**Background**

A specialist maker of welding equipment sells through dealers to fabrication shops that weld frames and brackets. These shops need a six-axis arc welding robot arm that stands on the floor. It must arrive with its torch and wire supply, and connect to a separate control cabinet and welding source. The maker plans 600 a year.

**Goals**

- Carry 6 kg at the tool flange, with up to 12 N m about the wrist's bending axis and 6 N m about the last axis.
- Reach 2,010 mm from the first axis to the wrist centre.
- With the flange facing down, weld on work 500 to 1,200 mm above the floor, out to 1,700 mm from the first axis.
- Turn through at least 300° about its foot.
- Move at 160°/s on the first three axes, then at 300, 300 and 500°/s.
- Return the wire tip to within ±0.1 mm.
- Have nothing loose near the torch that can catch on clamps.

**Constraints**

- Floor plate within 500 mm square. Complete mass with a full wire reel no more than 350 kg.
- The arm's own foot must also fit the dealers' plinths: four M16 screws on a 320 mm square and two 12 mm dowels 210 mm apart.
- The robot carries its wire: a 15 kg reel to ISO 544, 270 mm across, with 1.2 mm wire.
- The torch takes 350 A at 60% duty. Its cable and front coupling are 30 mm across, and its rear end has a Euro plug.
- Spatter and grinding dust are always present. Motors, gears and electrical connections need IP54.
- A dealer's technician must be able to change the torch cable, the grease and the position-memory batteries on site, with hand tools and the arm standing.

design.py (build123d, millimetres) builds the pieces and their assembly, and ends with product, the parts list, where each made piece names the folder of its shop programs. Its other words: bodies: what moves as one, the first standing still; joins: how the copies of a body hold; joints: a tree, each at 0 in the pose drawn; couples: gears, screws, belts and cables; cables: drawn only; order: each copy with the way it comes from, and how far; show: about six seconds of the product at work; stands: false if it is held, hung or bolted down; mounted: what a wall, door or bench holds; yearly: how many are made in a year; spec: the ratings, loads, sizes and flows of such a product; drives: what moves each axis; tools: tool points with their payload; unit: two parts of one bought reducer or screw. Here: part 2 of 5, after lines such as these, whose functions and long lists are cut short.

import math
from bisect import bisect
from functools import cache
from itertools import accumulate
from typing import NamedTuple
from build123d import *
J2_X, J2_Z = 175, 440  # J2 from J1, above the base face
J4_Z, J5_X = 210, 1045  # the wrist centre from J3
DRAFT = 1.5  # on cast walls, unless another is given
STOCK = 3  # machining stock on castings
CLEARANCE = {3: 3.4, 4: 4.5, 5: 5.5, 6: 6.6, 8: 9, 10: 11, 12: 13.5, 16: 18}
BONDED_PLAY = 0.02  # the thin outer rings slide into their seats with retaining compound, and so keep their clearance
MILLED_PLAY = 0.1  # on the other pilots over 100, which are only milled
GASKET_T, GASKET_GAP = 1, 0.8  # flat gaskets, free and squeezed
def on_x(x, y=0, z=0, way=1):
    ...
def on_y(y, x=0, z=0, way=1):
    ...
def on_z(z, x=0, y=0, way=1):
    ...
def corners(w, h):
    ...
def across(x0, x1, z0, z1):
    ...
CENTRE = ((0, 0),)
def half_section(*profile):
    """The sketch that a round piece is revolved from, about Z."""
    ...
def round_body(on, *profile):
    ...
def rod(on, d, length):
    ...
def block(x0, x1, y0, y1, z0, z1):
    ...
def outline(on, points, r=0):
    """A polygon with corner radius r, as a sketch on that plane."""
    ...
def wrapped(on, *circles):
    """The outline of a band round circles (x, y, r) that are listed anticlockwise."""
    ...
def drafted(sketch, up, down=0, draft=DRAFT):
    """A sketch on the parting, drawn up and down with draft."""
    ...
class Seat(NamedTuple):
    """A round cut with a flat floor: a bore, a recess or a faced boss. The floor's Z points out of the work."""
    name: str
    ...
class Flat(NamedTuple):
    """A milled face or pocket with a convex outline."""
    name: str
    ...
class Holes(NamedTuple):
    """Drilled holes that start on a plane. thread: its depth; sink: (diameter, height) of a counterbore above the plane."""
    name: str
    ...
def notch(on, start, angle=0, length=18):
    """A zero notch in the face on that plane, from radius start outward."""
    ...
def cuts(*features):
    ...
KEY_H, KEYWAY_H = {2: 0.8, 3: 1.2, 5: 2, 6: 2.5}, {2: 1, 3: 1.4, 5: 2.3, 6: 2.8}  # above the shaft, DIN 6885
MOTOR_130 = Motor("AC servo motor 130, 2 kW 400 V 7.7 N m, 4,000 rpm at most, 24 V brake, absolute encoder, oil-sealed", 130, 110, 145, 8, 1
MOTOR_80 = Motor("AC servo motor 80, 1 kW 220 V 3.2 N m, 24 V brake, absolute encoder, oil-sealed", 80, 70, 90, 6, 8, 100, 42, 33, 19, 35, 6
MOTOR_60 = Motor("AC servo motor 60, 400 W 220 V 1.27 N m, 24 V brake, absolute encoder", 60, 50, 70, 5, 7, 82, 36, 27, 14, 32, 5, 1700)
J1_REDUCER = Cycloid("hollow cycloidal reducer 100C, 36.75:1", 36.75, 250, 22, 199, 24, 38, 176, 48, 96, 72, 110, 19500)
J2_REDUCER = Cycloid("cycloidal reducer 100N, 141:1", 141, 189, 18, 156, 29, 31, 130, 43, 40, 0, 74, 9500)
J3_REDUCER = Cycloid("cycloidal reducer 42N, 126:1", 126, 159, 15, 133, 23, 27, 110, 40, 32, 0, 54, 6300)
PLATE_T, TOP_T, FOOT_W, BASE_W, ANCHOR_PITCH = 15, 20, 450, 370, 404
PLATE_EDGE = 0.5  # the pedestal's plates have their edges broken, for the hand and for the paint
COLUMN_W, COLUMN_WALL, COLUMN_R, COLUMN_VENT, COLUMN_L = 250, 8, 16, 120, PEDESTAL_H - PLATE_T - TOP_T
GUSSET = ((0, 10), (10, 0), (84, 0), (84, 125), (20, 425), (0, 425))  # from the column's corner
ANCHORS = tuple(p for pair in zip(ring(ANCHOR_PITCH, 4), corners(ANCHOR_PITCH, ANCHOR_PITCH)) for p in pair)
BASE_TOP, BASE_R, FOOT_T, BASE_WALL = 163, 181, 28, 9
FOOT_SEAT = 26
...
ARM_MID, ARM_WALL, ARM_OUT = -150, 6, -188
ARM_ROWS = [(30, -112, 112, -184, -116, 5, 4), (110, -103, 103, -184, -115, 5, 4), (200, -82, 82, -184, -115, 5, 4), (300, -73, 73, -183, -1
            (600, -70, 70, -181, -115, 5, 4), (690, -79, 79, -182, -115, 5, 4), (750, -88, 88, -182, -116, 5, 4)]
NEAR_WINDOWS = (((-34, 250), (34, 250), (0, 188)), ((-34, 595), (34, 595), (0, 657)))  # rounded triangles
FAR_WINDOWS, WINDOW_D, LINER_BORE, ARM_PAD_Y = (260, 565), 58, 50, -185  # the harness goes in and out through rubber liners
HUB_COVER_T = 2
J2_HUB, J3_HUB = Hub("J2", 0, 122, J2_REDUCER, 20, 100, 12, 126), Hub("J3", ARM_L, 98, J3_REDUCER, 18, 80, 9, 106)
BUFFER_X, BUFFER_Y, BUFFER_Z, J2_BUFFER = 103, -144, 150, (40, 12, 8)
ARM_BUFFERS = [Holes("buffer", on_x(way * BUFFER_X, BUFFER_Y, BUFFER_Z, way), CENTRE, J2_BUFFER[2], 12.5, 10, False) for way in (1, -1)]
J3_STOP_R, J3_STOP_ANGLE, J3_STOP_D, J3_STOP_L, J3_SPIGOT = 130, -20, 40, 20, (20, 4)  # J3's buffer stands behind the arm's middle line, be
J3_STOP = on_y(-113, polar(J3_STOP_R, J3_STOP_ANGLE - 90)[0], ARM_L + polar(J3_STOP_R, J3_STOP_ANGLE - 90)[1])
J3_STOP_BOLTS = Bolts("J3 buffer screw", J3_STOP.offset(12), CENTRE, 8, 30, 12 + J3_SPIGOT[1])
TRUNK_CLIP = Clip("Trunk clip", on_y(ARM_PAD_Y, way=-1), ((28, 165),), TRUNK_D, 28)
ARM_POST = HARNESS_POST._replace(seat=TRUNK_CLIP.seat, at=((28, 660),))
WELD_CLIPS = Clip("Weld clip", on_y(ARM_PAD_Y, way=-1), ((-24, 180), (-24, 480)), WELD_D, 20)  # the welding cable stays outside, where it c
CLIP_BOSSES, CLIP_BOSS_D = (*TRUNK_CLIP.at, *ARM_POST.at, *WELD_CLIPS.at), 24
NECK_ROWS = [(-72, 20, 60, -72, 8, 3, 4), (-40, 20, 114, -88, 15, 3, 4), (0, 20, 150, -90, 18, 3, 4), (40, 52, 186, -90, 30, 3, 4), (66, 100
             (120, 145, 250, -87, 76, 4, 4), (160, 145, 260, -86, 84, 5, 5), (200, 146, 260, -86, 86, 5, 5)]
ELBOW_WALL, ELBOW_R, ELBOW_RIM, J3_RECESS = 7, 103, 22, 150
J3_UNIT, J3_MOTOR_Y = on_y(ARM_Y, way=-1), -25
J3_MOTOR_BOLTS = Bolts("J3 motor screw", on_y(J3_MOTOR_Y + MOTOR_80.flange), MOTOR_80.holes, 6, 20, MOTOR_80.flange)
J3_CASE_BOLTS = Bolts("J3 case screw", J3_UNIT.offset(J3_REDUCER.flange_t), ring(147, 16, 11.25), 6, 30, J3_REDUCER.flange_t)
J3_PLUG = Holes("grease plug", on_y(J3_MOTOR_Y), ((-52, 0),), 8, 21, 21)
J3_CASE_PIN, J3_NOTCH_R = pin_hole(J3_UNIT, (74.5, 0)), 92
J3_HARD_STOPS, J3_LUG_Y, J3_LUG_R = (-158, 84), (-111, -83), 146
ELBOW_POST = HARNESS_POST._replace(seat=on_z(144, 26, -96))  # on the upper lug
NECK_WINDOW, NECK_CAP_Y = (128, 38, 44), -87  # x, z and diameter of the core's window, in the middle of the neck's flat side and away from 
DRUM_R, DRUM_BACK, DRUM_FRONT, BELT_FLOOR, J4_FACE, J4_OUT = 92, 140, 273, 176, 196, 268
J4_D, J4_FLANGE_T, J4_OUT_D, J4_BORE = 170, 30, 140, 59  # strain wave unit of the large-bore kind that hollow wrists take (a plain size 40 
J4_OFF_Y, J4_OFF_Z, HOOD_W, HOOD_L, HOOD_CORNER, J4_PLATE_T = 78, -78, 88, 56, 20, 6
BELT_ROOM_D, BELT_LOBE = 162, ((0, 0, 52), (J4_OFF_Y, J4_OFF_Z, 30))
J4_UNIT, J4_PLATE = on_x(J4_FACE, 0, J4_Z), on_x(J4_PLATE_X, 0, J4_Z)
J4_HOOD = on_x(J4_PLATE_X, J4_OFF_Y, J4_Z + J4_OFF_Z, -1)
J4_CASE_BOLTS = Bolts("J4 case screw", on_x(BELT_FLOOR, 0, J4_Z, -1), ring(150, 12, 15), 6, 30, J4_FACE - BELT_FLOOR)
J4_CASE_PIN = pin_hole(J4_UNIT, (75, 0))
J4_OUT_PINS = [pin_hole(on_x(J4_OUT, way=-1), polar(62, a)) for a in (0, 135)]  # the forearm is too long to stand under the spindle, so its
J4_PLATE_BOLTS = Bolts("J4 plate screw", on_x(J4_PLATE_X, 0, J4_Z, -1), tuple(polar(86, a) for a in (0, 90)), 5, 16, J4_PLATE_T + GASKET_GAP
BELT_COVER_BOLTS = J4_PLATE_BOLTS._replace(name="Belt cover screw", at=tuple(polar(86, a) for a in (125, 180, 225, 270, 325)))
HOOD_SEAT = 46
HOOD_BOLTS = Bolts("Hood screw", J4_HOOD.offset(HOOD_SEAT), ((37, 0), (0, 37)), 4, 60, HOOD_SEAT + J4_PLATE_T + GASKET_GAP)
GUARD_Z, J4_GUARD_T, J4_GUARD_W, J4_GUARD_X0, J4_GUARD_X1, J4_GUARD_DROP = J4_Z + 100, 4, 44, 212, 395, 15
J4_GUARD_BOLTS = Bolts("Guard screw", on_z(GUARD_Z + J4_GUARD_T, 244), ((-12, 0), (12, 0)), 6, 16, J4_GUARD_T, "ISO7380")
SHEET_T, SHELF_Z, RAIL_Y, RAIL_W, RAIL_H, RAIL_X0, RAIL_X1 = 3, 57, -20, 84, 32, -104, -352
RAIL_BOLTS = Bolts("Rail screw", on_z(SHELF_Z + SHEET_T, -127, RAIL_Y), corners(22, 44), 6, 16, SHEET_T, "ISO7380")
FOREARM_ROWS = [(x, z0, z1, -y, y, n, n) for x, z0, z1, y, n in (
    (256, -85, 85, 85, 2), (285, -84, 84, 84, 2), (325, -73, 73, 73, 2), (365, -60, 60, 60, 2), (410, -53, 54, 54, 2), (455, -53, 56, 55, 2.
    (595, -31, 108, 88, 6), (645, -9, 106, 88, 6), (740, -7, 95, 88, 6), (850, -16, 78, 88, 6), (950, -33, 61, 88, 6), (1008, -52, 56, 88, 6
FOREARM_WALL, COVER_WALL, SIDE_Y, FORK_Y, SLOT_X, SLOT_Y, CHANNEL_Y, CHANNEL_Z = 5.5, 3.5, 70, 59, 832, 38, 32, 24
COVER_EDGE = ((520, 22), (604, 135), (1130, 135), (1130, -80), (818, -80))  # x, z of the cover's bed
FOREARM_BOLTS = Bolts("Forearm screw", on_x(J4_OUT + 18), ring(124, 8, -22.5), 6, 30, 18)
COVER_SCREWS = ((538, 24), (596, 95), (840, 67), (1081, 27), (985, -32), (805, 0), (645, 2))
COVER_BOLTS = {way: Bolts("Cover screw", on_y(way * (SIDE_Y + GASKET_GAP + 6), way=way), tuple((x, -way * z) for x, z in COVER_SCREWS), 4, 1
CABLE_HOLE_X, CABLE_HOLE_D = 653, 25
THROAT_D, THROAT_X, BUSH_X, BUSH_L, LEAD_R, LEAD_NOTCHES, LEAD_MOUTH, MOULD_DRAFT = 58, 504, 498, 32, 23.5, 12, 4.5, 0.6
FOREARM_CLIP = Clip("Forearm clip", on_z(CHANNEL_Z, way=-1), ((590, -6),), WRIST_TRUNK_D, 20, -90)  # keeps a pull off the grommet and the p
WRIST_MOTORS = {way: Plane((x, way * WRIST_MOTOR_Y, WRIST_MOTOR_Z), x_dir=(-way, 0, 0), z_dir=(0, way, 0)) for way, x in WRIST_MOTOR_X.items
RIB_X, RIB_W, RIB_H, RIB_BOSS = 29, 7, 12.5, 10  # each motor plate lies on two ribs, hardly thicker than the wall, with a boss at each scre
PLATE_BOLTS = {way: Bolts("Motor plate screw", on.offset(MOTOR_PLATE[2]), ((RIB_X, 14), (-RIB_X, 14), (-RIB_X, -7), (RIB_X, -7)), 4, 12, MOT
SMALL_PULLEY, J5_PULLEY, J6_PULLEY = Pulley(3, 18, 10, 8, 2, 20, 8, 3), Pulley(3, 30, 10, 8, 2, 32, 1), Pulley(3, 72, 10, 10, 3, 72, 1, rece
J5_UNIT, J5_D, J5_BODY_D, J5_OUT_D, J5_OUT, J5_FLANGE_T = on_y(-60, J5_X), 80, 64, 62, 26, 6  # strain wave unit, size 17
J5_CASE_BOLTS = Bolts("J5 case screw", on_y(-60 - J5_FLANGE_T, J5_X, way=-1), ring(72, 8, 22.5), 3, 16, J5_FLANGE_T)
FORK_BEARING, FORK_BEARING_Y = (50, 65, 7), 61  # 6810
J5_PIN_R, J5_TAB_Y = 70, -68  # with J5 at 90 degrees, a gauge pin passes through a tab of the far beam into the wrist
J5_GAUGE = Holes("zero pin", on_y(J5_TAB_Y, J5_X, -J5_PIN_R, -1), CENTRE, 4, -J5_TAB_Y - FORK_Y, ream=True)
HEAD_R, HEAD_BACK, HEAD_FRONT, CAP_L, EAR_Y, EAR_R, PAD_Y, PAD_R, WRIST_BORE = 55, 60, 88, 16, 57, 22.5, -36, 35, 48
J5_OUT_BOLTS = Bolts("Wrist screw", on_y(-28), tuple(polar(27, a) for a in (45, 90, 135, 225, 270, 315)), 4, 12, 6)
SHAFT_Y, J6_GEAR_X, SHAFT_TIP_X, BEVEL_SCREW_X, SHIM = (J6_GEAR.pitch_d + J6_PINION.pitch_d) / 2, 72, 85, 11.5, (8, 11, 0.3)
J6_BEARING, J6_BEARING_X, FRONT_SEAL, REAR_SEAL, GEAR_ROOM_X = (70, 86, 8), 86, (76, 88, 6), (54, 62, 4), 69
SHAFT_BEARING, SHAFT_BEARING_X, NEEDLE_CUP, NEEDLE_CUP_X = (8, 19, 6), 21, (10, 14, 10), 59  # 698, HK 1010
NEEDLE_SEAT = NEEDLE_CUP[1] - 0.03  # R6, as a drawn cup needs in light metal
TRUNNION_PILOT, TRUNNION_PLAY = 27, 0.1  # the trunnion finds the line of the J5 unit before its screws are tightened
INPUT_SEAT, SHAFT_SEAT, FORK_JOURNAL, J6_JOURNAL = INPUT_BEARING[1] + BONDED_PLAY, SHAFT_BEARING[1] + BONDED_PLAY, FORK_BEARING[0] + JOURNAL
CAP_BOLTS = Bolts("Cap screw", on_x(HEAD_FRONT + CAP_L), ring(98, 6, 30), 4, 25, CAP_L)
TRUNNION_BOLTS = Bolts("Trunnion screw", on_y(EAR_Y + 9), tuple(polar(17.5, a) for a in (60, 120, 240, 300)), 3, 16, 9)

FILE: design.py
# ---------------------------------------------------------------- Sculpted bodies
def quarter(x, y0, y1, z, n, mid, way, slope):
    """A quarter of the outline across X at x, from the parting at height mid to the crown at z. n: 2 an ellipse, 6 nearly square; slope is the draft."""
    y, half, high = (y0 + y1) / 2, (y1 - y0) / 2, z - mid
    lean = min(slope * abs(high), 0.6 * half)
    turns = [k * math.pi / 400 for k in range(200)]
    fine = [Vector(x, y + way * (half - lean * math.sin(t) ** (2 / n)) * math.cos(t) ** (2 / n), mid + high * math.sin(t) ** (2 / n)) for t in turns] + [Vector(x, y, z)]
    run = [0, *accumulate((b - a).length for a, b in zip(fine, fine[1:]))]
    spots = [(bisect(run, s := run[-1] * k / 7) - 1, s) for k in range(1, 7)]
    points = [fine[0], *(fine[i] + (fine[i + 1] - fine[i]) * ((s - run[i]) / (run[i + 1] - run[i])) for i, s in spots), fine[-1]]
    ways = [Vector(0, -way * lean, high).normalized() * (run[-1] / 7), Vector(0, -way * run[-1] / 7, 0)]
    return Edge.make_spline(points, ways, parameters=list(range(8)), scale=False)


def section(x, y0, y1, z0, z1, n_above, n_below, mid):
    """The four quarters of an outline, the two on the +Y side first."""
    return [quarter(x, y0, y1, z, n, mid, way, math.tan(math.radians(DRAFT))) for z, n, way in ((z0, n_below, 1), (z1, n_above, 1), (z1, n_above, -1), (z0, n_below, -1))]


def even(rows, count):
    """Rows at even steps, on curves that pass through the given ones and never overshoot them."""
    steps = [math.hypot(b[0] - a[0], max(abs(v - u) for u, v in zip(a[1:5], b[1:5]))) for a, b in zip(rows, rows[1:])]
    rates = [[(v - u) / h for u, v in zip(a, b)] for a, b, h in zip(rows, rows[1:], steps)]
    slopes = [rates[0], *([2 * p * q / (p + q) if p * q > 0 else 0 for p, q in zip(a, b)] for a, b in zip(rates, rates[1:])), rates[-1]]
    out = []
    for i in range(count):
        s, k = i * sum(steps) / (count - 1), 0
        while k < len(steps) - 1 and s > steps[k]:
            s, k = s - steps[k], k + 1
        t, h = s / steps[k], steps[k]
        out.append([(1 + 2 * t) * (1 - t) ** 2 * a + t * (1 - t) ** 2 * h * p + t * t * (3 - 2 * t) * b + t * t * (t - 1) * h * q for a, b, p, q in zip(rows[k], rows[k + 1], slopes[k], slopes[k + 1])])
    return out


def body(rows, at, mid=0, wall=0, count=18, barrel=False):
    """A smooth solid along the X of plane at, through rows (x, y0, y1, z0, z1, n above, n below), parted at z = mid.
    With wall, the room inside it. With barrel, it ends in a half round about the Z of that plane."""
    slope = lambda k, i: (rows[min(k + 1, len(rows) - 1)][i] - rows[max(k - 1, 0)][i]) / (rows[min(k + 1, len(rows) - 1)][0] - rows[max(k - 1, 0)][0])
    rows = even([(r[0], *(r[i] + wall * math.hypot(1, slope(k, i)) * (1 if i % 2 else -1) for i in range(1, 5)), *r[5:]) for k, r in enumerate(rows)], count)
    solid = Solid.make_loft([Wire(section(*r, mid)) for r in rows])
    if barrel:
        x, y0, y1 = rows[-1][:3]
        sides = [f for f in solid.faces() if f.bounding_box().min.X < x - 1]
        spin = Axis((x, (y0 + y1) / 2, 0), (0, 0, -1))
        solid = Solid(Shell([*sides, *(Face.revolve(e, 180, spin) for e in section(*rows[-1], mid)[:2])])).fix()
    return solid.moved(at.location)


# ---------------------------------------------------------------- Castings: the outside with its stock, the cores, and what is machined
def side_view(y=0):
    """The plane at y on which a sketch's x and y are the link's X and Z; it faces -Y."""
    return on_y(y, way=-1)


def cone(on, d, length, draft=DRAFT):
    return Solid.make_cone(d / 2, d / 2 - length * math.tan(math.radians(draft)), length, on)


@cache
def base_skin():
    with BuildPart() as part:
        with BuildSketch(Plane.XZ):
            with BuildLine():
                Polyline((240, FOOT_T), (275, FOOT_T), (275, -STOCK), (0, -STOCK), (0, DECK_TOP + 8), (96, DECK_TOP + 8), (104, 110), (160, 110), (169, 119), (171, BASE_TOP + STOCK), (BASE_R - 0.5, BASE_TOP + STOCK), (BASE_R + 1.5, 76))
                RadiusArc((BASE_R + 1.5, 76), (240, FOOT_T), -59)
            make_face()
        revolve(axis=Axis.Z)
        add(drafted(outline(on_z(-STOCK), corners(BASE_W, BASE_W), 24), 180, draft=1.1), mode=Mode.INTERSECT)
        add(drafted(outline(on_z(-STOCK), across(BOX_X - 2 * STOCK, -130, -76, 76), 6), BOX_Z + BOX_H / 2 + 7, draft=1.1).cut(rod(on_z(108), 2 * BASE_R - 12, 60)))  # pad for the connector box
        add(drafted(outline(on_z(-STOCK), across(164, STOP_X + STOP_SLOT + STOCK + 2, -32, 32), 5), 158, draft=1.1))  # pad for the stop block
        add(drafted(outline(on_z(-STOCK), across(-22, 22, 172, 189), 4), 52))  # datum pad
        add([cone(on_z(FOOT_T - 4, *p), LIFTING_BOSS + 1, LIFTING_SEAT + STOCK - FOOT_T + 4) for p in LIFTING_HOLES.at])
    return part.part


@cache
def base_core():
    inside = BASE_R - BASE_WALL
    with BuildPart() as part:
        revolve(half_section((0, -40), (2 * inside - 24, -40), (2 * inside - 22, -STOCK), (2 * inside - 22, 12), (2 * inside, 24), (2 * inside, 100, 8), (180, 100), (166, DECK_UNDER - STOCK),
                             (TUBE_D - 6, DECK_UNDER - STOCK), (TUBE_D - 9, 150), (0, 150)), Axis.Z)
        add(block(BOX_X + 14, -120, -52, 52, 28, 92))
    return part.part


BASE_CUTS = dict(
    foot=Flat("foot face", on_z(0, way=-1), corners(420, 420), 0, 5),
    under=Seat("screw seat", on_z(DECK_UNDER, way=-1), 160, 4),
    tube=Seat("tube seat", on_z(DECK_TOP + 1, way=-1), TUBE_D, DECK_TOP + 1 - DECK_UNDER, 0.5),
    carrier=J1_CARRIER_BOLTS.clear(), plug=J1_DRAIN, post=HARNESS_POST.tapped(), dowel=DOWEL_HOLE, dowel_slot=DOWEL_SLOT, weep=WEEP_HOLE, lifting=LIFTING_HOLES, feet=Holes("foot bolts", on_z(0, way=-1), FOOT_BOLTS.at, CLEARANCE[16], FOOT_SEAT),
    rim=Seat("rim", on_z(BASE_TOP), 380, 5),
    boss=Seat("boss", on_z(DECK_TOP + 5), 208, 5),
    pilot=Seat("carrier pilot", on_z(DECK_TOP), J1_REDUCER.out_d + MILLED_PLAY, 5, 0.8), pin=J1_CARRIER_PIN, zero=notch(on_z(BASE_TOP), J1_NOTCH_R, -90),
    **{f"spot{k}": Seat("foot bolt seat", on_z(FOOT_SEAT, *p), 36, 12) for k, p in enumerate(FOOT_BOLTS.at)},
    **{f"eye{k}": Seat("eye bolt seat", on_z(LIFTING_SEAT, *p), EYE_ROOM, 24) for k, p in enumerate(LIFTING_HOLES.at)},
    pry=Flat("pry notch", on_z(PRY_H, 0, PRY_Y + 12, -1), corners(PRY_W, 24), 5.5, PRY_H + 1),
    back=Flat("connector face", on_x(BOX_X, 0, BOX_Z, -1), corners(180, 190), 0, 8),
    window=Flat("cable window", on_x(BOX_X + 16, 0, BASE_WINDOW_Z, -1), corners(100, 60), 10, 17),
    panel=PANEL_BOLTS.tapped(), earth=EARTH_BOLTS.tapped(),
    front=Flat("stop face", on_x(STOP_X + STOP_SLOT, 0, 80), corners(80, 190), 0, 8),
    slot=Flat("stop slot", on_x(STOP_X, 0, 118), corners(STOP_W + 0.2, 106), 10, STOP_SLOT + 1),
    stop=STOP_BOLTS.tapped(23), port=DRAIN_PORT)


def make_base():
    with BuildPart() as part:
        add(base_skin())
        add(base_core(), mode=Mode.SUBTRACT)
        add(cuts(*BASE_CUTS.values()), mode=Mode.SUBTRACT)
    return part.part


@cache
def turret_skin():
    with BuildPart() as part:
        add(body(TURRET_ROWS, Plane.ZX, barrel=True))
        add(drafted(outline(side_view(), across(-260, 360, J1_FACE - 5.8, 620)), 200, 200, 1), mode=Mode.INTERSECT)  # draft on the underside
        add(cone(on_y(-40, J2_X, J2_Z, -1), 2 * HOOD_R + 2, -40 - ARM_Y + STOCK))
        add(body(J1_BOSS_ROWS, Plane.ZX, count=8))
        add(drafted(outline(side_view(), across(LUG_X - 13, -170, LUG_Z - 13, LUG_Z + 13), 5), LUG_HALF + 2, LUG_HALF + 2))
        add(drafted(outline(side_view(100), across(POST_X - 40, POST_X + 40, 201, 255), 10), 0, STAND_Y + STOCK - 100))  # pad for the spool stand
        add(drafted(outline(side_view(-90), STOP_BOSS, 8), -90 - STOP_BOSS_Y + STOCK, draft=1.1))
    return part.part


@cache
def turret_core():
    with BuildPart() as part:
        add(body(TURRET_ROWS, Plane.ZX, wall=TURRET_WALL, barrel=True))
        with BuildSketch(side_view(-60)):
            add(outline(Plane.XY, STOP_BOSS, 16))
            offset(amount=-STOP_BOSS_WALL - 1)
        extrude(amount=-60 - STOP_BOSS_Y - STOP_BOSS_WALL)
        add([round_body(Plane.XY, (0, 140), (380, 140), (380, 175), (262, 175), (250, 197), (204, 201), (196, 233), (124, 233), (116, J1_MOTOR_Z), (0, J1_MOTOR_Z)),
             round_body(on_y(0, J2_X, J2_Z, -1), (0, -J2_MOTOR_Y - STOCK), (196, -J2_MOTOR_Y - STOCK, 6), (200, 120), (0, 120)),
             Solid.extrude(wrapped(on_z(170), (J1_MOTOR_X, 0, 40), (-176, 0, 8)), (0, 0, 60)), block(15, 75, 60, 190, 150, 204),  # the web feeds the J1 flange as it freezes
             Solid.extrude(outline(on_z(J1_MOTOR_Z - 23, J1_MOTOR_X - 8), corners(146, 132), 14).face(), (0, 0, 23 + STOCK)), rod(TURRET_POST.seat.offset(-23), 22, 23 + STOCK)], mode=Mode.SUBTRACT)
        well = drafted(outline(side_view(), across(-225, -24, J1_MOTOR_Z + STOCK - 0.5, 400)), 88, 88, 1)
        add(well.fillet(20, [e for e in well.edges() if abs(abs(e.center().Y) - 88) < 0.1 and e.bounding_box().size.Z > 100]))
        add(Solid.extrude(outline(side_view(-80), ((-150, 296), (-66, 296), (-36, 350), (-36, 396), (-150, 396)), 10).face(), (0, -48, 0)))  # blunts the well's far edge
        scoop = lambda grow, y: Solid.extrude(wrapped(side_view(y), (J2_X, J2_Z, SCOOP_R + grow), (*SCOOP_FOOT[:2], SCOOP_FOOT[2] + grow)), (0, 260, 0))
        liner = (scoop(9, J2_MOTOR_Y - 8) & block(0, 300, -100, 220, 230, 392)).cut(scoop(-2, J2_MOTOR_Y - 1), rod(on_z(240, SCOOP_FOOT[0], 40), 40, 40))  # floor of the scoop, with a hole for the J2 cables
        add(liner, mode=Mode.SUBTRACT)
        add(drafted(wrapped(side_view(-10), (J2_X, J2_Z, SCOOP_R + 2.5), (*SCOOP_FOOT[:2], SCOOP_FOOT[2] + 2.5)), 0, 190, 1.1))
        add(cone(ENTRY.offset(-15), ENTRY_D - 5, 45))
        add(round_body(Plane.XY, (0, 120), (J1_REDUCER.body_d - 6, 126), (J1_REDUCER.body_d - 6, 188), (174, 188), (174, J1_BEARING_Z - STOCK), (70, J1_BEARING_Z - STOCK), (70, 262), (0, 262)))
        add(rod(on_z(199, J1_MOTOR_X), 58, 56))
        add(round_body(on_y(0, J2_X, J2_Z, -1), (0, 40), (104, 40), (104, 75), (J2_REDUCER.body_d - 5, 75), (J2_REDUCER.body_d - 9, 140), (0, 140)))
    return part.part


TURRET_CUTS = dict(
    under=Seat("underside", J1_UNIT, 376, 7),
    j1_pilot=Seat("J1 pilot", J1_UNIT.offset(-27), J1_REDUCER.body_d, 27, 0.8),
    room=Seat("gear room", on_z(J1_BEARING_Z, way=-1), 180, 31),
    bearing=Seat("bearing seat", on_z(J1_BEARING_Z + J1_BEARING[2], way=-1), J1_BEARING[1] + BONDED_PLAY, J1_BEARING[2], 0.5),
    relief=Seat("relief", on_z(J1_SEAL_Z, way=-1), 92, 3),
    seal=Seat("seal seat", on_z(J1_SEAL_Z + J1_SEAL[2], way=-1), J1_SEAL[1], J1_SEAL[2], 0.5),
    tube=Seat("tube bore", on_z(J1_MOTOR_Z + 4, way=-1), 76, 11),
    j1_case=J1_CASE_BOLTS.tapped(), j1_pin=J1_CASE_PIN, j1_zero=notch(J1_UNIT, J1_NOTCH_R, 90), drains=DRAINS, filler=J1_FILLER,
    j1_face=Flat("J1 motor face", on_z(J1_MOTOR_Z, J1_MOTOR_X - 6), corners(146, 138), 12, 9),
    j1_motor_pilot=Seat("J1 motor pilot", on_z(J1_MOTOR_Z - 6, J1_MOTOR_X), MOTOR_130.pilot + MILLED_PLAY, 6, 0.8),
    pinion=Seat("pinion room", on_z(196, J1_MOTOR_X), 64, J1_MOTOR_Z - 196 - 5),
    j1_motor=J1_MOTOR_BOLTS.tapped(), post=TURRET_POST.tapped()._replace(sink=(26, 5)),
    j2_face=Seat("J2 face", J2_UNIT, 2 * HOOD_R + 3, 5),
    j2_pilot=Seat("J2 pilot", J2_UNIT.offset(-31), J2_REDUCER.body_d, 31, 0.8),
    j2_case=J2_CASE_BOLTS.tapped(), j2_pin=J2_CASE_PIN, j2_zero=notch(J2_UNIT, J2_NOTCH_R, 90),
    entry_face=Seat("entry face", ENTRY, 96, STOCK + 1), entry=Seat("entry bore", ENTRY.offset(-STOP_BOSS_WALL - 1), ENTRY_D, STOP_BOSS_WALL + 1, 0.8), entry_screws=ENTRY_BOLTS.tapped(STOP_BOSS_WALL),
    j2_motor_face=Seat("J2 motor face", on_y(J2_MOTOR_Y, J2_X, J2_Z), 166, 4),
    j2_motor_pilot=Seat("J2 motor pilot", on_y(J2_MOTOR_Y - 23, J2_X, J2_Z), MOTOR_130.pilot, 23, 0.8),
    j2_motor=J2_MOTOR_BOLTS.tapped(), j2_plug=J2_PLUG,
    stand_face=Flat("stand face", on_y(STAND_Y, POST_X, 228), corners(100, 74), 0, 5),
    stand=STAND_BOLTS.tapped(),
    lug_near=Seat("buffer seat", LUG_HOLES[0].on, J1_BUFFER[0] + 3, 3), lug_far=Seat("buffer seat", LUG_HOLES[1].on, J1_BUFFER[0] + 3, 3), buffer_near=LUG_HOLES[0], buffer_far=LUG_HOLES[1])


def make_turret():
    with BuildPart() as part:
        add(turret_skin())
        add(turret_core(), mode=Mode.SUBTRACT)
        add(cuts(*TURRET_CUTS.values()), mode=Mode.SUBTRACT)
    return part.part


@cache
def arm_skin():
    with BuildPart() as part:
        add(body(ARM_ROWS, Plane.ZX, ARM_MID))
        for hub in (J2_HUB, J3_HUB):
            with BuildSketch(Plane.XY.offset(hub.z)) as section_:
                Polygon((0, ARM_OUT - 0.5), (hub.r - 1.2, ARM_OUT - 0.5), (hub.r, ARM_MID), (hub.r - 1.2, ARM_Y + 1), (0, ARM_Y + 1), align=None)
                fillet(section_.vertices().group_by(Axis.Y)[0].sort_by(Axis.X)[-1], 20)
            revolve(axis=Axis((0, 0, hub.z), (0, 1, 0)))
            add([round_body(on_y(0, 0, hub.z), (0, hub.face + 8), (2 * hub.r - 24, hub.face + 8, 5), (2 * hub.r - 21, ARM_Y + 2), (0, ARM_Y + 2)),
                 round_body(on_y(0, 0, hub.z), (0, hub.face - hub.web + -STOCK), (hub.recess - 7, hub.face - hub.web - STOCK), (hub.recess - 5, ARM_OUT - 2), (0, ARM_OUT - 2))], mode=Mode.SUBTRACT)
        for way in (1, -1):  # stop lugs
            add(drafted(outline(side_view(ARM_MID), across(way * 70, way * (BUFFER_X + STOCK), BUFFER_Z - 22, BUFFER_Z + 22), 5), 20, 28))
        add([cone(on_y(-172, x, z, -1), CLIP_BOSS_D, 15) for x, z in CLIP_BOSSES])
        add([cone(on_y(-172, 0, z, -1), WINDOW_D + 18, 15) for z in FAR_WINDOWS])
        add(cone(J3_STOP.offset(-20), J3_STOP_D + 4, 22.5))
        add(drafted(outline(side_view(-120), across(-14, 14, J2_HUB.r - 6, 150), 3), 0, 10))  # pad at the zero notch
    return part.part


@cache
def arm_core():
    with BuildPart() as part:
        add(body([(z, *rest) for z, *rest in [(70, -100, 100, *ARM_ROWS[1][3:]), *ARM_ROWS[1:-1], (715, *ARM_ROWS[-2][1:])]], Plane.ZX, ARM_MID, ARM_WALL))
        for hub in (J2_HUB, J3_HUB):
            add([round_body(on_y(0, 0, hub.z), (0, hub.face), (2 * hub.r - 4, hub.face), (2 * hub.r - 4, -100), (0, -100)), rod(on_y(-200, 0, hub.z), hub.cover_d + 8, 100)], mode=Mode.SUBTRACT)
            add(round_body(on_y(0, 0, hub.z), (hub.cover_d + 4, hub.face - 1, 4), (2 * hub.r - 16, hub.face - 1, 4), (2 * hub.r - 16, ARM_OUT + 8, 12), (hub.cover_d + 4, ARM_OUT + 8, 4)))
        add([*(rod(on_y(-190, x, z), 22, 20) for x, z in CLIP_BOSSES), rod(J3_STOP.offset(-28), 28, 28)], mode=Mode.SUBTRACT)
        add([*(rod(on_y(-190, 0, z), WINDOW_D + 18, 15) for z in FAR_WINDOWS), *(rod(holes.on.offset(-18), 16, 18) for holes in ARM_BUFFERS)], mode=Mode.SUBTRACT)
        add([cone(on_y(ARM_MID, 0, z, -1), WINDOW_D - 4, 62) for z in FAR_WINDOWS])
        add([drafted(outline(side_view(ARM_MID), window, 12), 0, 62) for window in NEAR_WINDOWS])
    return part.part


def hub_cuts(hub):
    inner, outer = (lambda y: on_y(y, 0, hub.z)), (lambda y: on_y(y, 0, hub.z, -1))
    return dict(rim=Seat("rim", inner(ARM_Y - 2), 2 * hub.r + 6, 5), boss=Seat("boss", inner(hub.face + 6), hub.unit.out_d + 14, 3), pilot=Seat("carrier pilot", inner(hub.face), hub.unit.out_d + MILLED_PLAY, 6, 0.8),
                lid=Seat("cover seat", outer(ARM_OUT + HUB_COVER_T), hub.cover_d + 1, 4), recess=Seat("screw recess", hub.bolts.seat, hub.recess, hub.face - hub.web - ARM_OUT),
                carrier=hub.bolts.clear(), cover=hub.cover_bolts.tapped(), plug=hub.plug, vents=hub.vents, pin=hub.pin,
                zero=notch(inner(ARM_Y - 2), *{"J2": (J2_NOTCH_R, -90), "J3": (J3_NOTCH_R, 180)}[hub.joint]))


BUFFER_FACES = [Flat("buffer face", holes.on, corners(66, 56), 0, 4) for holes in ARM_BUFFERS]
CLIP_SEATS = [Seat("clip seat", on_y(ARM_PAD_Y, x, z, -1), 28, 3) for x, z in CLIP_BOSSES]
LINER_FACES = [Seat("liner face", on_y(ARM_PAD_Y, 0, z, -1), WINDOW_D + 22, 3) for z in FAR_WINDOWS]
LINER_BORES = [Seat("liner bore", face.floor.offset(-11), WINDOW_D, 11, 0.8) for face in LINER_FACES]

ARM_CUTS = dict(trunk_clips=TRUNK_CLIP._replace(at=(*TRUNK_CLIP.at, *ARM_POST.at)).bolts.tapped(), weld_clips=WELD_CLIPS.bolts.tapped(), stop_face=Seat("J3 buffer face", J3_STOP, J3_STOP_D + 6, 4),
                stop_pilot=Seat("J3 buffer pilot", J3_STOP.offset(-J3_SPIGOT[1] - 0.5), J3_SPIGOT[0], J3_SPIGOT[1] + 0.5, 0.5), stop=J3_STOP_BOLTS.tapped())


def make_upper_arm():
    with BuildPart() as part:
        add(arm_skin())
        add(arm_core(), mode=Mode.SUBTRACT)
        add(cuts(*hub_cuts(J2_HUB).values(), *hub_cuts(J3_HUB).values(), *ARM_CUTS.values(), *BUFFER_FACES, *ARM_BUFFERS, *CLIP_SEATS, *LINER_FACES, *LINER_BORES), mode=Mode.SUBTRACT)
    return part.part


def belt_case(on, inset=0):
    """The outline of the J4 drum with its lobe round the motor; its origin is the J4 axis."""
    spread, r = HOOD_W / 2 - HOOD_CORNER, HOOD_CORNER - inset
    lobe = wrapped(on, (0, 0, 60 - inset), (J4_OFF_Y - spread, J4_OFF_Z - spread, r), (J4_OFF_Y + spread, J4_OFF_Z - spread, r), (J4_OFF_Y + spread, J4_OFF_Z + spread, r))
    return lobe.fuse(Face(Wire.make_circle(DRUM_R - 1 - inset, on))).clean().face()


def j3_lug(stop, y, grow=0):
    """The outline of the lug that J3's buffer meets at that angle."""
    way, face = math.copysign(1, stop), J3_STOP_D / 2
    on = Plane(side_view(y).location * Rot(0, 0, stop + J3_STOP_ANGLE - 90))
    return outline(on, ((85, way * (face - grow)), (J3_LUG_R + 3 * grow, way * (face - grow)), (J3_LUG_R + 3 * grow, way * (face + 22 + grow)), (70, way * (face + 48 + grow))), 3)


@cache
def elbow_skin():
    with BuildPart() as part:
        with BuildSketch(Plane.XY) as section_:
            Polygon((0, ARM_Y + -STOCK), (ELBOW_R - 2, ARM_Y - STOCK), (ELBOW_R, 0), (ELBOW_R - 0.6, ELBOW_RIM), (0, ELBOW_RIM), align=None)
            fillet(section_.vertices().group_by(Axis.Y)[-1].sort_by(Axis.X)[-1], 16)
        revolve(axis=Axis.Y)
        add(body(NECK_ROWS, Plane.ZX))
        add(round_body(on_x(0, 0, J4_Z), (0, DRUM_BACK + 1.5), (2 * DRUM_R, DRUM_BACK + 1.5), (2 * DRUM_R, DRUM_FRONT - 12), (2 * DRUM_R - 3, DRUM_FRONT + 2.5), (0, DRUM_FRONT + 8)))
        lobe = Solid.extrude(belt_case(on_x(DRUM_BACK - STOCK, 0, J4_Z)), (70, 0, 0)) & drafted(outline(side_view(), across(100, 200, 60, 330)), 130, 130)
        add(lobe.fillet(14, [e for e in lobe.edges() if e.center().X > 190 and e.center().Y > 45 and e.center().Z < J4_Z - 8 and e.bounding_box().size.X < 5 and (e.geom_type == GeomType.LINE or e.length < 40)]))
        add(drafted(outline(side_view(), across(DRUM_BACK + 1.5, 197, 86.5, 160), 3), 0, 56))
        add(drafted(outline(side_view(), across(-152, -80, SHELF_Z - 17, SHELF_Z + STOCK), 4), 55, 15))  # shelf for the feeder
        add(drafted(outline(side_view(), ((-90, SHELF_Z - 10), (-150, SHELF_Z - 10), (-150, 36), (-90, -8)), 3), 8, 8))  # its rib
        add(drafted(outline(side_view(), across(J4_GUARD_X0, 268, J4_Z + 80, GUARD_Z + STOCK), 4), 20, 20))  # pad for the guard
        add(drafted(outline(side_view(), across(DRUM_BACK + 5, DRUM_BACK + 25, J4_Z + 84, GUARD_Z), 4), 12, 12))  # lug at the drum's back
        add(drafted(outline(side_view(), across(254, 271, J4_Z - 112, J4_Z - 80), 5), 10, 10))  # J4 zero mark
        add([drafted(j3_lug(stop, J3_LUG_Y[1]), J3_LUG_Y[1] - J3_LUG_Y[0]) for stop in J3_HARD_STOPS])
    return part.part


@cache
def elbow_cores():
    with BuildPart() as neck:
        add(body(NECK_ROWS[1:-1], Plane.ZX, wall=ELBOW_WALL, count=14))
        add([round_body(on_y(0), (0, -110), (2 * ELBOW_R - 14, -110), (2 * ELBOW_R - 14, -76), (172, -72), (172, 12), (2 * ELBOW_R - 14, 12), (2 * ELBOW_R - 14, 40), (0, 40)), rod(on_x(100, 0, J4_Z), 2 * DRUM_R, 200), rod(on_x(100, J4_OFF_Y, J4_Z + J4_OFF_Z), 110, 100), block(100, 300, -100, 100, 136, 200)], mode=Mode.SUBTRACT)
        add(round_body(on_y(0), (146, -76, 4), (2 * ELBOW_R - 16, -76, 4), (2 * ELBOW_R - 16, 10, 4), (166, 10, 3), (164, -24), (146, -50)))
        add(cone(on_y(-60, *NECK_WINDOW[:2], -1), NECK_WINDOW[2] - 3, 55))
    with BuildPart() as j3:
        revolve(half_section((0, 50), (J3_RECESS + 5, 50), (J3_RECESS + 6, ELBOW_RIM), (J3_RECESS, ELBOW_RIM - 3), (J3_RECESS - 4, J3_MOTOR_Y + STOCK, 3), (62, J3_MOTOR_Y + STOCK), (64, -45), (J3_REDUCER.body_d - 5, -45, 4), (J3_REDUCER.body_d - 9, -140), (0, -140)).moved(on_y(0).location), Axis.Y)
    with BuildPart() as j4:
        add(drafted(outline(side_view(), across(112, DRUM_BACK + 3, 84, J4_Z + 102), 4), 102, 130, 1.1))
        extrude(belt_case(on_x(DRUM_BACK - STOCK, 0, J4_Z)), 20, dir=(1, 0, 0), mode=Mode.SUBTRACT)
        extrude(wrapped(on_x(130, 0, J4_Z), *BELT_LOBE), BELT_FLOOR - STOCK - 1 - 130, dir=(1, 0, 0))
        add(round_body(on_x(0, J4_OFF_Y + 4, J4_Z + J4_OFF_Z - 4), (0, 160), (56, 160), (56, 190, 8), (0, 190)))
        add(round_body(on_x(0, 0, J4_Z), (0, 125), (156, 125), (156, BELT_FLOOR - STOCK), (114, BELT_FLOOR - STOCK), (114, J4_FACE + STOCK), (J4_D - 6, J4_FACE + STOCK), (J4_D - 2, 305), (0, 311)))
    under_lugs = [drafted(j3_lug(stop, 0, 4), -J3_LUG_Y[1]).cut(elbow_skin()).solids().sort_by(SortBy.VOLUME)[-1] for stop in J3_HARD_STOPS]
    return neck.part, j3.part, j4.part, *under_lugs


ELBOW_CUTS = dict(
    j3_face=Seat("J3 face", J3_UNIT, 2 * ELBOW_R + 4, 9),
    j3_pilot=Seat("J3 pilot", J3_UNIT.offset(-26), J3_REDUCER.body_d, 26, 0.8),
    j3_case=J3_CASE_BOLTS.tapped(), j3_pin=J3_CASE_PIN, j3_zero=notch(J3_UNIT, J3_NOTCH_R, 180),
    cap_face=Seat("cap seat", on_y(NECK_CAP_Y, *NECK_WINDOW[:2], -1), NECK_WINDOW[2] + 8, STOCK + 1),
    cap=Seat("cap bore", on_y(NECK_CAP_Y + 10, *NECK_WINDOW[:2], -1), NECK_WINDOW[2], 11),
    motor_face=Seat("J3 motor face", on_y(J3_MOTOR_Y), 128, 4),
    motor_pilot=Seat("J3 motor pilot", on_y(J3_MOTOR_Y - 21), MOTOR_80.pilot, 21, 0.8),
    motor=J3_MOTOR_BOLTS.tapped(), plug=J3_PLUG,
    front=Seat("front face", on_x(DRUM_FRONT, 0, J4_Z), 2 * DRUM_R + 4, 9),
    mouth=Seat("mouth", on_x(J4_FACE + 12, 0, J4_Z), J4_D + 4, DRUM_FRONT - J4_FACE - 12, 1),
    j4_pilot=Seat("J4 pilot", J4_UNIT, J4_D + MILLED_PLAY, 12, 1),
    hub=Seat("hub bore", on_x(BELT_FLOOR - 4, 0, J4_Z), 120, 25),
    back=Seat("back face", on_x(DRUM_BACK, 0, J4_Z, -1), 2 * DRUM_R + 2, 4),
    lobe=Flat("lobe face", J4_HOOD.offset(-J4_PLATE_T - GASKET_GAP), ((45, 45), (-35, 45), (-105, -15), (15, -105), (45, -35)), 8, 4),
    belt_room=Seat("belt room", J4_CASE_BOLTS.seat, BELT_ROOM_D, BELT_FLOOR - DRUM_BACK + 1),
    j4_case=J4_CASE_BOLTS.clear(), plate=J4_PLATE_BOLTS.tapped(), cover=BELT_COVER_BOLTS.tapped(), hood=HOOD_BOLTS.tapped(),
    j4_pin=J4_CASE_PIN._replace(depth=J4_FACE - BELT_FLOOR, through=True), j4_zero=notch(on_x(DRUM_FRONT, 0, J4_Z), 84, -90, 32),
    clip_face=Seat("post seat", ELBOW_POST.seat, 42, 5), clip=ELBOW_POST.tapped(),
    shelf=Flat("shelf", on_z(SHELF_Z, -132, RAIL_Y), corners(64, 96), 11, 5), rail=RAIL_BOLTS.tapped(),
    top=Flat("guard pad", on_z(GUARD_Z, 240), corners(72, 50), 0, 5), guard=J4_GUARD_BOLTS.tapped(14))


def make_elbow():
    with BuildPart() as part:
        add(elbow_skin())
        for core in elbow_cores()[:3]:
            add(core, mode=Mode.SUBTRACT)
        add(cuts(*ELBOW_CUTS.values()), mode=Mode.SUBTRACT)
    return part.part


@cache
def forearm_shape(wall=0):
    """The forearm with its covers on, or the room inside it."""
    return body(FOREARM_ROWS[7:] if wall else FOREARM_ROWS, Plane.XZ, wall=wall, count=28 if wall else 44, barrel=True)


def cover_bed(way, y, inset=0, draft=0):
    """All that lies beyond y on one side, inside the edge of the cover's bed."""
    with BuildPart() as part:
        with BuildSketch(side_view(way * y)):
            add(outline(Plane.XY, COVER_EDGE, 12))
            if inset:
                offset(amount=-inset)
        extrude(amount=-way * 25, taper=draft)
    return part.part


def fork_gap(grow=0, z0=-90, z1=125):
    """The slot between the beams, which widens for the wrist."""
    half = ((SLOT_X - grow, SLOT_Y + grow), (915, SLOT_Y + grow), (955, FORK_Y + grow), (1120, FORK_Y + grow))
    return Solid.extrude(outline(on_z(z0), (*half[::-1], *((x, -y) for x, y in half)), 16 + grow).face(), (0, 0, z1 - z0))


def cable_channel(grow=0):
    return Solid.extrude(outline(on_x(548 - grow), across(-CHANNEL_Y - grow, CHANNEL_Y + grow, -95, CHANNEL_Z + grow), 14 + grow).face(), (320, 0, 0))


@cache
def forearm_skin():
    with BuildPart() as part:
        add(forearm_shape())
        add(drafted(outline(side_view(), across(J4_OUT - 5.5, 1200, -150, 150)), 100, 100), mode=Mode.INTERSECT)  # draft on the flange
        add([cover_bed(way, SIDE_Y + 2.5, 2.5, -DRAFT) for way in (1, -1)], mode=Mode.SUBTRACT)
        add(drafted(outline(side_view(-FORK_Y), across(J5_X - 9, J5_X + 9, -J5_PIN_R - 8, -48), 6), -J5_TAB_Y - FORK_Y))  # tab for J5's gauge pin
    return part.part


@cache
def forearm_cores():
    with BuildPart() as way_core:
        add(fork_gap() & drafted(outline(side_view(), across(800, 1115, -84, 104)), 70, 70))
        add(cone(on_y(-FORK_Y - 2, J5_X), 92, 13, 8), mode=Mode.SUBTRACT)  # boss for the J5 unit
        add(cable_channel() & drafted(outline(side_view(), across(550, 860, -71, 40)), 40, 40))
        add(round_body(on_x(0), (0, 222), (90, 226), (90, THROAT_X - 20), (THROAT_D, THROAT_X), (THROAT_D, 560), (0, 560)))
        add(cone(on_y(FORK_Y - 1, J5_X), 57, 28))
    with BuildPart() as room:
        add(forearm_shape(FOREARM_WALL))
        add([fork_gap(FOREARM_WALL), cable_channel(FOREARM_WALL), rod(on_x(490), 74, 70), rod(on_z(CHANNEL_Z, FOREARM_CLIP.at[0][0], -FOREARM_CLIP.at[0][1]), 16, 15), block(938, 1120, -100, 100, -80, 80)], mode=Mode.SUBTRACT)
        for way in (1, -1):
            rim = block(490, 900, *sorted((way * (SIDE_Y - 7), way * 87)), -70, 120).cut(cover_bed(way, SIDE_Y - 7.5, 8))
            foot = WRIST_MOTORS[way].offset(2.5 - RIB_H)
            ribs = [block(x - RIB_W / 2, x + RIB_W / 2, -105, 55, 0, RIB_H).moved(foot.location) for x in (-RIB_X, RIB_X)]
            ribs += [rod(Plane(foot.location * Pos(*p)), RIB_BOSS, RIB_H) for p in PLATE_BOLTS[way].at]
            add([*rim.solids(), *ribs, *(cone(on_y(way * 54, x, z, way), 13, 35, -DRAFT) for x, z in COVER_SCREWS)], mode=Mode.SUBTRACT)
    return way_core.part, room.part


def flutes(on):
    """The two flutes for the forearm's screws that open toward one side."""
    near, far = FOREARM_BOLTS.at[0]
    return [Flat("flute", on.offset(near - 6.5), across(J4_OUT + 18, 384, v - 8.5, v + 8.5), 3.2, 36) for v in (far, -far)]


def side_cuts(way):
    return dict(bed=Flat("cover bed", on_y(way * SIDE_Y, way=way), tuple((x, -way * z) for x, z in COVER_EDGE), 12, 20),
                plate=Flat("motor plate seat", WRIST_MOTORS[way], corners(80, 46), 5.5, 4), plate_holes=PLATE_BOLTS[way].tapped(10), cover=COVER_BOLTS[way].tapped())


FOREARM_CUTS = dict(
    back=Seat("J4 face", on_x(J4_OUT, way=-1), 176, 6),
    screws=Holes("forearm screws", on_x(J4_OUT, way=-1), FOREARM_BOLTS.at, CLEARANCE[6], FOREARM_BOLTS.grip),
    j5_recess=Seat("J5 recess", on_y(-60, J5_X, way=-1), J5_D + 1, SIDE_Y - 60, 0.5),
    j5_pilot=Seat("J5 pilot", on_y(-47, J5_X, way=-1), J5_BODY_D, 13, 0.5),
    j5_case=J5_CASE_BOLTS.tapped(12),
    pulley=Seat("pulley room", on_y(SIDE_Y - 1.5, J5_X), J6_PULLEY.collar_d + 3, 1.5),
    bearing=Seat("bearing seat", on_y(FORK_Y - 1, J5_X), FORK_BEARING[1] + BONDED_PLAY, SIDE_Y - FORK_Y - 0.5, 0.5),  # without a shoulder: the J5 unit alone sets the wrist's place
    pin=J4_OUT_PINS[0], second_pin=J4_OUT_PINS[1], zero=notch(on_z(-84, way=-1), J4_OUT - 2), gauge=J5_GAUGE, clip=FOREARM_CLIP.bolts.tapped(),
    cables=Holes("cable hole", on_z(CHANNEL_Z, CABLE_HOLE_X, way=-1), CENTRE, CABLE_HOLE_D, FOREARM_WALL + 1))
FLUTE_SIDES = (on_y(0), on_y(0, way=-1), on_z(0), on_z(0, way=-1))


def make_forearm():
    with BuildPart() as part:
        add(forearm_skin())
        for core in forearm_cores():
            add(core, mode=Mode.SUBTRACT)
        add(cuts(*FOREARM_CUTS.values(), *side_cuts(1).values(), *side_cuts(-1).values(), *(f for on in FLUTE_SIDES for f in flutes(on))), mode=Mode.SUBTRACT)
    return part.part


@cache
def cover_skin():
    return forearm_shape() & cover_bed(1, SIDE_Y - 2, 0.8, DRAFT)


@cache
def cover_core():
    with BuildPart() as part:
        add(forearm_shape(COVER_WALL))
        add(cover_bed(1, SIDE_Y - 2, 5, DRAFT), mode=Mode.INTERSECT)
        add([cone(on_y(SIDE_Y - 5, x, z), 10.5, 25, -2) for x, z in COVER_SCREWS], mode=Mode.SUBTRACT)
        add(drafted(outline(side_view(SIDE_Y - 2), ((610, 25), (820, 10), (1060, -15), (1060, 20), (820, 55), (610, 80)), 6), 14))  # print
    return part.part


def cover_cuts(way):
    return dict(rim=Flat("rim", on_y(way * SIDE_Y, 810, 26, -way), corners(620, 190), 0, 4), screws=COVER_BOLTS[way].clear(sink=13, depth=COVER_BOLTS[way].grip - GASKET_GAP).within(on_z(0, 0, way * GASKET_GAP)))


@cache
def make_near_cover():
    with BuildPart() as part:
        add(cover_skin())
        add(cover_core(), mode=Mode.SUBTRACT)
        add(cuts(*cover_cuts(1).values()), mode=Mode.SUBTRACT)
    return part.part


def make_far_cover():
    with BuildPart() as part:
        add(make_near_cover())
        mirror(about=Plane.XZ, mode=Mode.REPLACE)
    return part.part


def cover_rim():
    return make_near_cover().faces().filter_by(Plane.XZ).sort_by(Axis.Y)[0]


def make_cover_gasket():
    with BuildPart() as part:
        extrude(cover_rim(), GASKET_T)
    return part.part


@cache
def hood_skin():
    with BuildPart() as part:
        add(drafted(outline(on_z(-2.5), corners(HOOD_W, HOOD_W), HOOD_CORNER), HOOD_L + 2.5, draft=1.1))
        fillet(part.edges().group_by(Axis.Z)[-1], 3)
    return part.part


@cache
def hood_core():
    with BuildPart() as part:
        add(drafted(outline(on_z(-2.5), corners(HOOD_W - 8, HOOD_W - 8), HOOD_CORNER - 6), HOOD_L - 1.5))
        fillet(part.edges().group_by(Axis.Z)[-1], 2)
        add([cone(on_z(-5, *p), 11, HOOD_L + 4, -1) for p in HOOD_BOLTS.at], mode=Mode.SUBTRACT)
        add([drafted(outline(on_z(HOOD_L - 5), corners(MOTOR_60.frame + 3.5, MOTOR_60.frame + 3.5), 5), 20), drafted(outline(on_z(-2.5), corners(56, 56), 8), 0, 16)])  # motor opening and prints
    return part.part


HOOD_CUTS = dict(rim=Flat("rim", on_z(0, way=-1), corners(100, 100), 0, 4), screws=HOOD_BOLTS.clear(sink=12, depth=HOOD_SEAT).within(J4_HOOD))


def make_motor_hood():
    with BuildPart() as part:
        add(hood_skin())
        add(hood_core(), mode=Mode.SUBTRACT)
        add(cuts(*HOOD_CUTS.values()), mode=Mode.SUBTRACT)
    return part.part


@cache
def wrist_casting():
    with BuildPart() as part:
        add(round_body(on_x(0), (0, HEAD_BACK - 3), (2 * HEAD_R, HEAD_BACK + 3, 3), (2 * HEAD_R, HEAD_FRONT + 6), (0, HEAD_FRONT + 6)))
        add(drafted(outline(on_z(0), across(0, HEAD_FRONT + 3.5, -70, 70)), 60, 60), mode=Mode.INTERSECT)  # draft on the front
        add(Solid.extrude(wrapped(side_view(-20), (0, 0, PAD_R), (52, 0, 27)), (0, -24, 0)) & drafted(outline(on_z(0), across(-40, 70, PAD_Y - STOCK, -24)), 40, 40))  # pad for the J5 unit
        add(rod(on_y(24), 2 * EAR_R, 40) & drafted(outline(on_z(0), across(-30, 30, 29.5, EAR_Y + STOCK)), 30, 30))  # ear for the trunnion
        add(rod(on_x(0, SHAFT_Y), 27, 74).fuse(Solid.make_sphere(13.5, on_x(74, SHAFT_Y))))  # tube for the pinion shaft
    return part.part


WRIST_CUTS = dict(
    front=Seat("front face", on_x(HEAD_FRONT), 2 * HEAD_R + 8, 7),
    bearing=Seat("bearing seat", on_x(J6_BEARING_X), J6_BEARING[1], HEAD_FRONT - J6_BEARING_X, 0.3),
    room=Seat("gear room", on_x(GEAR_ROOM_X), 79, 18),
    seal=Seat("seal seat", on_x(GEAR_ROOM_X - REAR_SEAL[2]), REAR_SEAL[1], REAR_SEAL[2], 0.3),
    way=Seat("cable way", on_x(HEAD_BACK - 4), 56, 10),
    pinion=Seat("pinion room", on_x(GEAR_ROOM_X, SHAFT_Y), 16.5, HEAD_FRONT - GEAR_ROOM_X + 1),
    shaft=Holes("needle cup seat", on_x(SHAFT_BEARING_X + SHAFT_BEARING[2], SHAFT_Y, way=-1), CENTRE, NEEDLE_SEAT, GEAR_ROOM_X - SHAFT_BEARING_X - SHAFT_BEARING[2], ream=True),
    gauge=Holes("zero pin", on_y(-HEAD_R, J5_PIN_R, way=-1), CENTRE, J5_GAUGE.d, 7, through=False, ream=True),
    cap=CAP_BOLTS.tapped(),
    bevel_room=Seat("bevel room", on_x(SHAFT_BEARING_X - 1, SHAFT_Y, way=-1), 22, 44),
    shaft_rear=Seat("rear bearing seat", on_x(SHAFT_BEARING_X + SHAFT_BEARING[2], SHAFT_Y, way=-1), SHAFT_SEAT, SHAFT_BEARING[2] + 1, 0.3),
    ear=Seat("ear face", on_y(EAR_Y), 56, 4),
    pilot=Seat("trunnion pilot", on_y(SHAFT_Y + 5), TRUNNION_PILOT, EAR_Y - SHAFT_Y - 5, 0.3),
    trunnion=TRUNNION_BOLTS.tapped(), screws=J5_OUT_BOLTS.clear(sink=5),
    pad=Flat("pad face", on_y(PAD_Y, way=-1), across(-50, 50, -50, 50), 11, 4),
    pad_pilot=Seat("J5 pilot", on_y(PAD_Y + 2, way=-1), J5_OUT_D, 2, 0.3))


def make_wrist():
    with BuildPart() as part:
        add(wrist_casting())
        add(cuts(*WRIST_CUTS.values()), mode=Mode.SUBTRACT)
    return part.part


# ---------------------------------------------------------------- Pieces from plate, section and bar
def strip(on, points, t, r):
    """The section of a bent sheet along its middle line; r is the inside radius."""
    with BuildSketch(on) as sketch:
        with BuildLine():
            FilletPolyline(*points, radius=r + t / 2)
        trace(line_width=t)
    return sketch.sketch


def make_pedestal_foot():
    with BuildPart() as part:
        with BuildSketch():
            RectangleRounded(FOOT_W, FOOT_W, 10)
            with Locations(*ANCHORS):
                Circle(CLEARANCE[16] / 2, mode=Mode.SUBTRACT)
            Circle(COLUMN_VENT / 2, mode=Mode.SUBTRACT)
        extrude(amount=PLATE_T)
        chamfer(part.faces().sort_by(Axis.Z)[-1].outer_wire().edges(), PLATE_EDGE)
    return part.part


def make_pedestal_column():
    with BuildPart() as part:
        with BuildSketch():
            RectangleRounded(COLUMN_W, COLUMN_W, COLUMN_R)
            RectangleRounded(COLUMN_W - 2 * COLUMN_WALL, COLUMN_W - 2 * COLUMN_WALL, COLUMN_R - COLUMN_WALL, mode=Mode.SUBTRACT)
        extrude(amount=COLUMN_L)
    return part.part


PEDESTAL_HOLES = (FOOT_BOLTS.tapped(TOP_T).within(on_z(-TOP_T)), Holes("dowels", on_z(TOP_T), tuple((x, -y) for x, y in DOWELS.at), DOWELS.d, TOP_T, ream=True))


def make_pedestal_top():
    with BuildPart() as part:
        with BuildSketch():
            RectangleRounded(BASE_W, BASE_W, 10)
            Circle(COLUMN_VENT / 2, mode=Mode.SUBTRACT)
        extrude(amount=TOP_T)
        chamfer([edge for face in part.faces().filter_by(Axis.Z) for edge in face.outer_wire().edges()], PLATE_EDGE)
        add(cuts(*PEDESTAL_HOLES), mode=Mode.SUBTRACT)
    return part.part


def make_gusset():
    with BuildPart() as part:
        with BuildSketch():
            Polygon(*GUSSET, align=None)
        extrude(amount=PLATE_T)
        chamfer([edge for face in part.faces().filter_by(Axis.Z) for edge in face.edges()], PLATE_EDGE)
    return part.part


def make_connector_box():
    with BuildPart() as part:
        with BuildSketch():
            RectangleRounded(BOX_W, BOX_H, 2 * BOX_WALL)
            RectangleRounded(BOX_W - 2 * BOX_WALL, BOX_H - 2 * BOX_WALL, BOX_WALL, mode=Mode.SUBTRACT)
        extrude(amount=BOX_L)
    return part.part


PANEL_HOLES = [h.within(PANEL) for h in (*SOCKETS.values(), POWER_BOLTS.tapped(PANEL_T), BOARD_BOLTS.tapped(PANEL_T), HATCH_BOLTS.tapped(PANEL_T))]


def make_connector_plate():
    with BuildPart() as part:
        with BuildSketch():
            RectangleRounded(BOX_W, BOX_H, 2 * BOX_WALL)
            with Locations(*PANEL_BOLTS.at):
                Circle(CLEARANCE[PANEL_BOLTS.d] / 2, mode=Mode.SUBTRACT)
            with Locations((0, PANEL.to_local_coords(POWER_SOCKET.origin).Y)):
                RectangleRounded(*POWER_CUT_OUT, 2, mode=Mode.SUBTRACT)
            with Locations((0, HATCH_V)):
                RectangleRounded(*HATCH_WINDOW, 2, mode=Mode.SUBTRACT)
        extrude(amount=PANEL_T)
        add(cuts(*PANEL_HOLES), mode=Mode.SUBTRACT)
    return part.part


def make_box_gasket():
    with BuildPart() as part:
        with BuildSketch():
            RectangleRounded(BOX_W, BOX_H, 2 * BOX_WALL)
            with Locations(*PANEL_BOLTS.at):
                Circle(CLEARANCE[PANEL_BOLTS.d] / 2, mode=Mode.SUBTRACT)
            for y, z, d in BOX_WAYS.values():
                with Locations((y, z - BOX_Z)):
                    Circle(d / 2, mode=Mode.SUBTRACT)
            with Locations((LUG_L / 2 - 2, EARTH_BOLTS.seat.origin.Z - BOX_Z)):
                SlotCenterToCenter(LUG_L - 4, 12, mode=Mode.SUBTRACT)  # round the earth lug
        extrude(amount=GASKET_T)
    return part.part


def hatch_outline():
    with BuildSketch() as sketch:
        RectangleRounded(HATCH_W, HATCH_H, 5)
        with Locations(*HATCH_BOLTS.at):
            Circle(CLEARANCE[HATCH_BOLTS.d] / 2, mode=Mode.SUBTRACT)
    return sketch.sketch


def make_battery_hatch():
    with BuildPart() as part:
        extrude(hatch_outline(), HATCH_T)
    return part.part


def make_hatch_gasket():
    with BuildPart() as part:
        with BuildSketch():
            add(hatch_outline())
            RectangleRounded(*HATCH_WINDOW, 2, mode=Mode.SUBTRACT)
        extrude(amount=GASKET_T)
    return part.part


def make_battery_board():
    with BuildPart() as part:
        with BuildSketch():
            RectangleRounded(BOARD_W, BOARD_H, BOARD_CORNER)
            with Locations(*BOARD_BOLTS.at):
                Circle(BOARD_HOLE / 2, mode=Mode.SUBTRACT)
            with Locations(*HOLDER_RIVETS):
                Circle(HOLDER_HOLE / 2, mode=Mode.SUBTRACT)
        extrude(amount=BOARD_T)
    return part.part


STOP_HOLES = STOP_BOLTS.clear(sink=STOP_T - STOP_BOLTS.grip).within(STOP)


def make_stop_block():
    with BuildPart() as part:
        Box(STOP_W, STOP_L, STOP_T, align=(Align.CENTER, Align.MIN, Align.MIN))
        add(cuts(STOP_HOLES), mode=Mode.SUBTRACT)
    return part.part

def turned(profile, *features):
    with BuildPart() as part:
        revolve(half_section(*profile), Axis.Z)
        if features:
            add(cuts(*features), mode=Mode.SUBTRACT)
    return part.part


def toothed(profile, gear, z, *features):
    """A turned blank whose rim from z on has the gear's teeth."""
    with BuildPart() as part:
        revolve(half_section(*[(min(d, gear.pitch_d - 2.5 * gear.module - 0.1), *rest) for d, *rest in profile]), Axis.Z)
        with BuildSketch(Plane.XY.offset(z)):
            add(gear.face())
            Circle(gear.pitch_d / 2 - 2.25 * gear.module, mode=Mode.SUBTRACT)
        extrude(amount=gear.width)
        if features:
            add(cuts(*features), mode=Mode.SUBTRACT)
    return part.part


def make_cable_tube():
    return turned(CABLE_TUBE)


CENTRE_GEAR_HOLES = J1_GEAR_BOLTS.clear(sink=J1_GEAR.width - J1_GEAR_BOLTS.grip).within(on_z(J1_GEAR_Z))


def make_centre_gear():
    return toothed(CENTRE_GEAR, J1_GEAR, 0, CENTRE_GEAR_HOLES)


def make_motor_pinion():
    with BuildPart() as part:
        add(toothed(PINION, J1_PINION, 0, PINION_SCREW))
        Box(MOTOR_130.shaft_d / 2 + KEYWAY_H[MOTOR_130.key], MOTOR_130.key, 100, align=(Align.MIN, Align.CENTER, Align.CENTER), mode=Mode.SUBTRACT)
    return part.part


def make_hub_cover(hub):
    with BuildPart() as part:
        with BuildSketch():
            Circle(hub.cover_d / 2)
            with Locations(*hub.cover_bolts.at):
                Circle(CLEARANCE[hub.cover_bolts.d] / 2, mode=Mode.SUBTRACT)
        extrude(amount=HUB_COVER_T)
    return part.part


def make_shoulder_cover():
    return make_hub_cover(J2_HUB)


def make_elbow_cover():
    return make_hub_cover(J3_HUB)


STAND_HOLES = (STAND_BOLTS.clear().within(STAND), AXLE_BOLTS.clear().within(STAND))


def stand_outline():
    x, foot = POST_X - SPOOL_X, POST_Z - SPOOL_Z
    with BuildSketch() as sketch:
        add(outline(Plane.XY, ((x - POST_W / 2, foot), (x + POST_W / 2, foot), (x + POST_W / 2, -130), (36, 20), (-44, 0), (x - POST_W / 2, -130)), 8))
        Circle(52)
        for angle in SPOKES:
            Rectangle(GUARD_R + 8, SPOKE_W, rotation=angle, align=(Align.MIN, Align.CENTER))
    return sketch.sketch


def make_spool_stand():
    with BuildPart() as part:
        extrude(stand_outline(), STAND_T)
        add(cuts(*STAND_HOLES), mode=Mode.SUBTRACT)
    return part.part


def make_spool_guard():
    with BuildPart() as part:
        revolve(half_section((2 * GUARD_R, -GUARD_W, GUARD_EDGE), (2 * (GUARD_R + GUARD_T), -GUARD_W, GUARD_EDGE), (2 * (GUARD_R + GUARD_T), 0), (2 * GUARD_R, 0)), Axis.Z, GUARD_TO - GUARD_FROM)
    return part.part
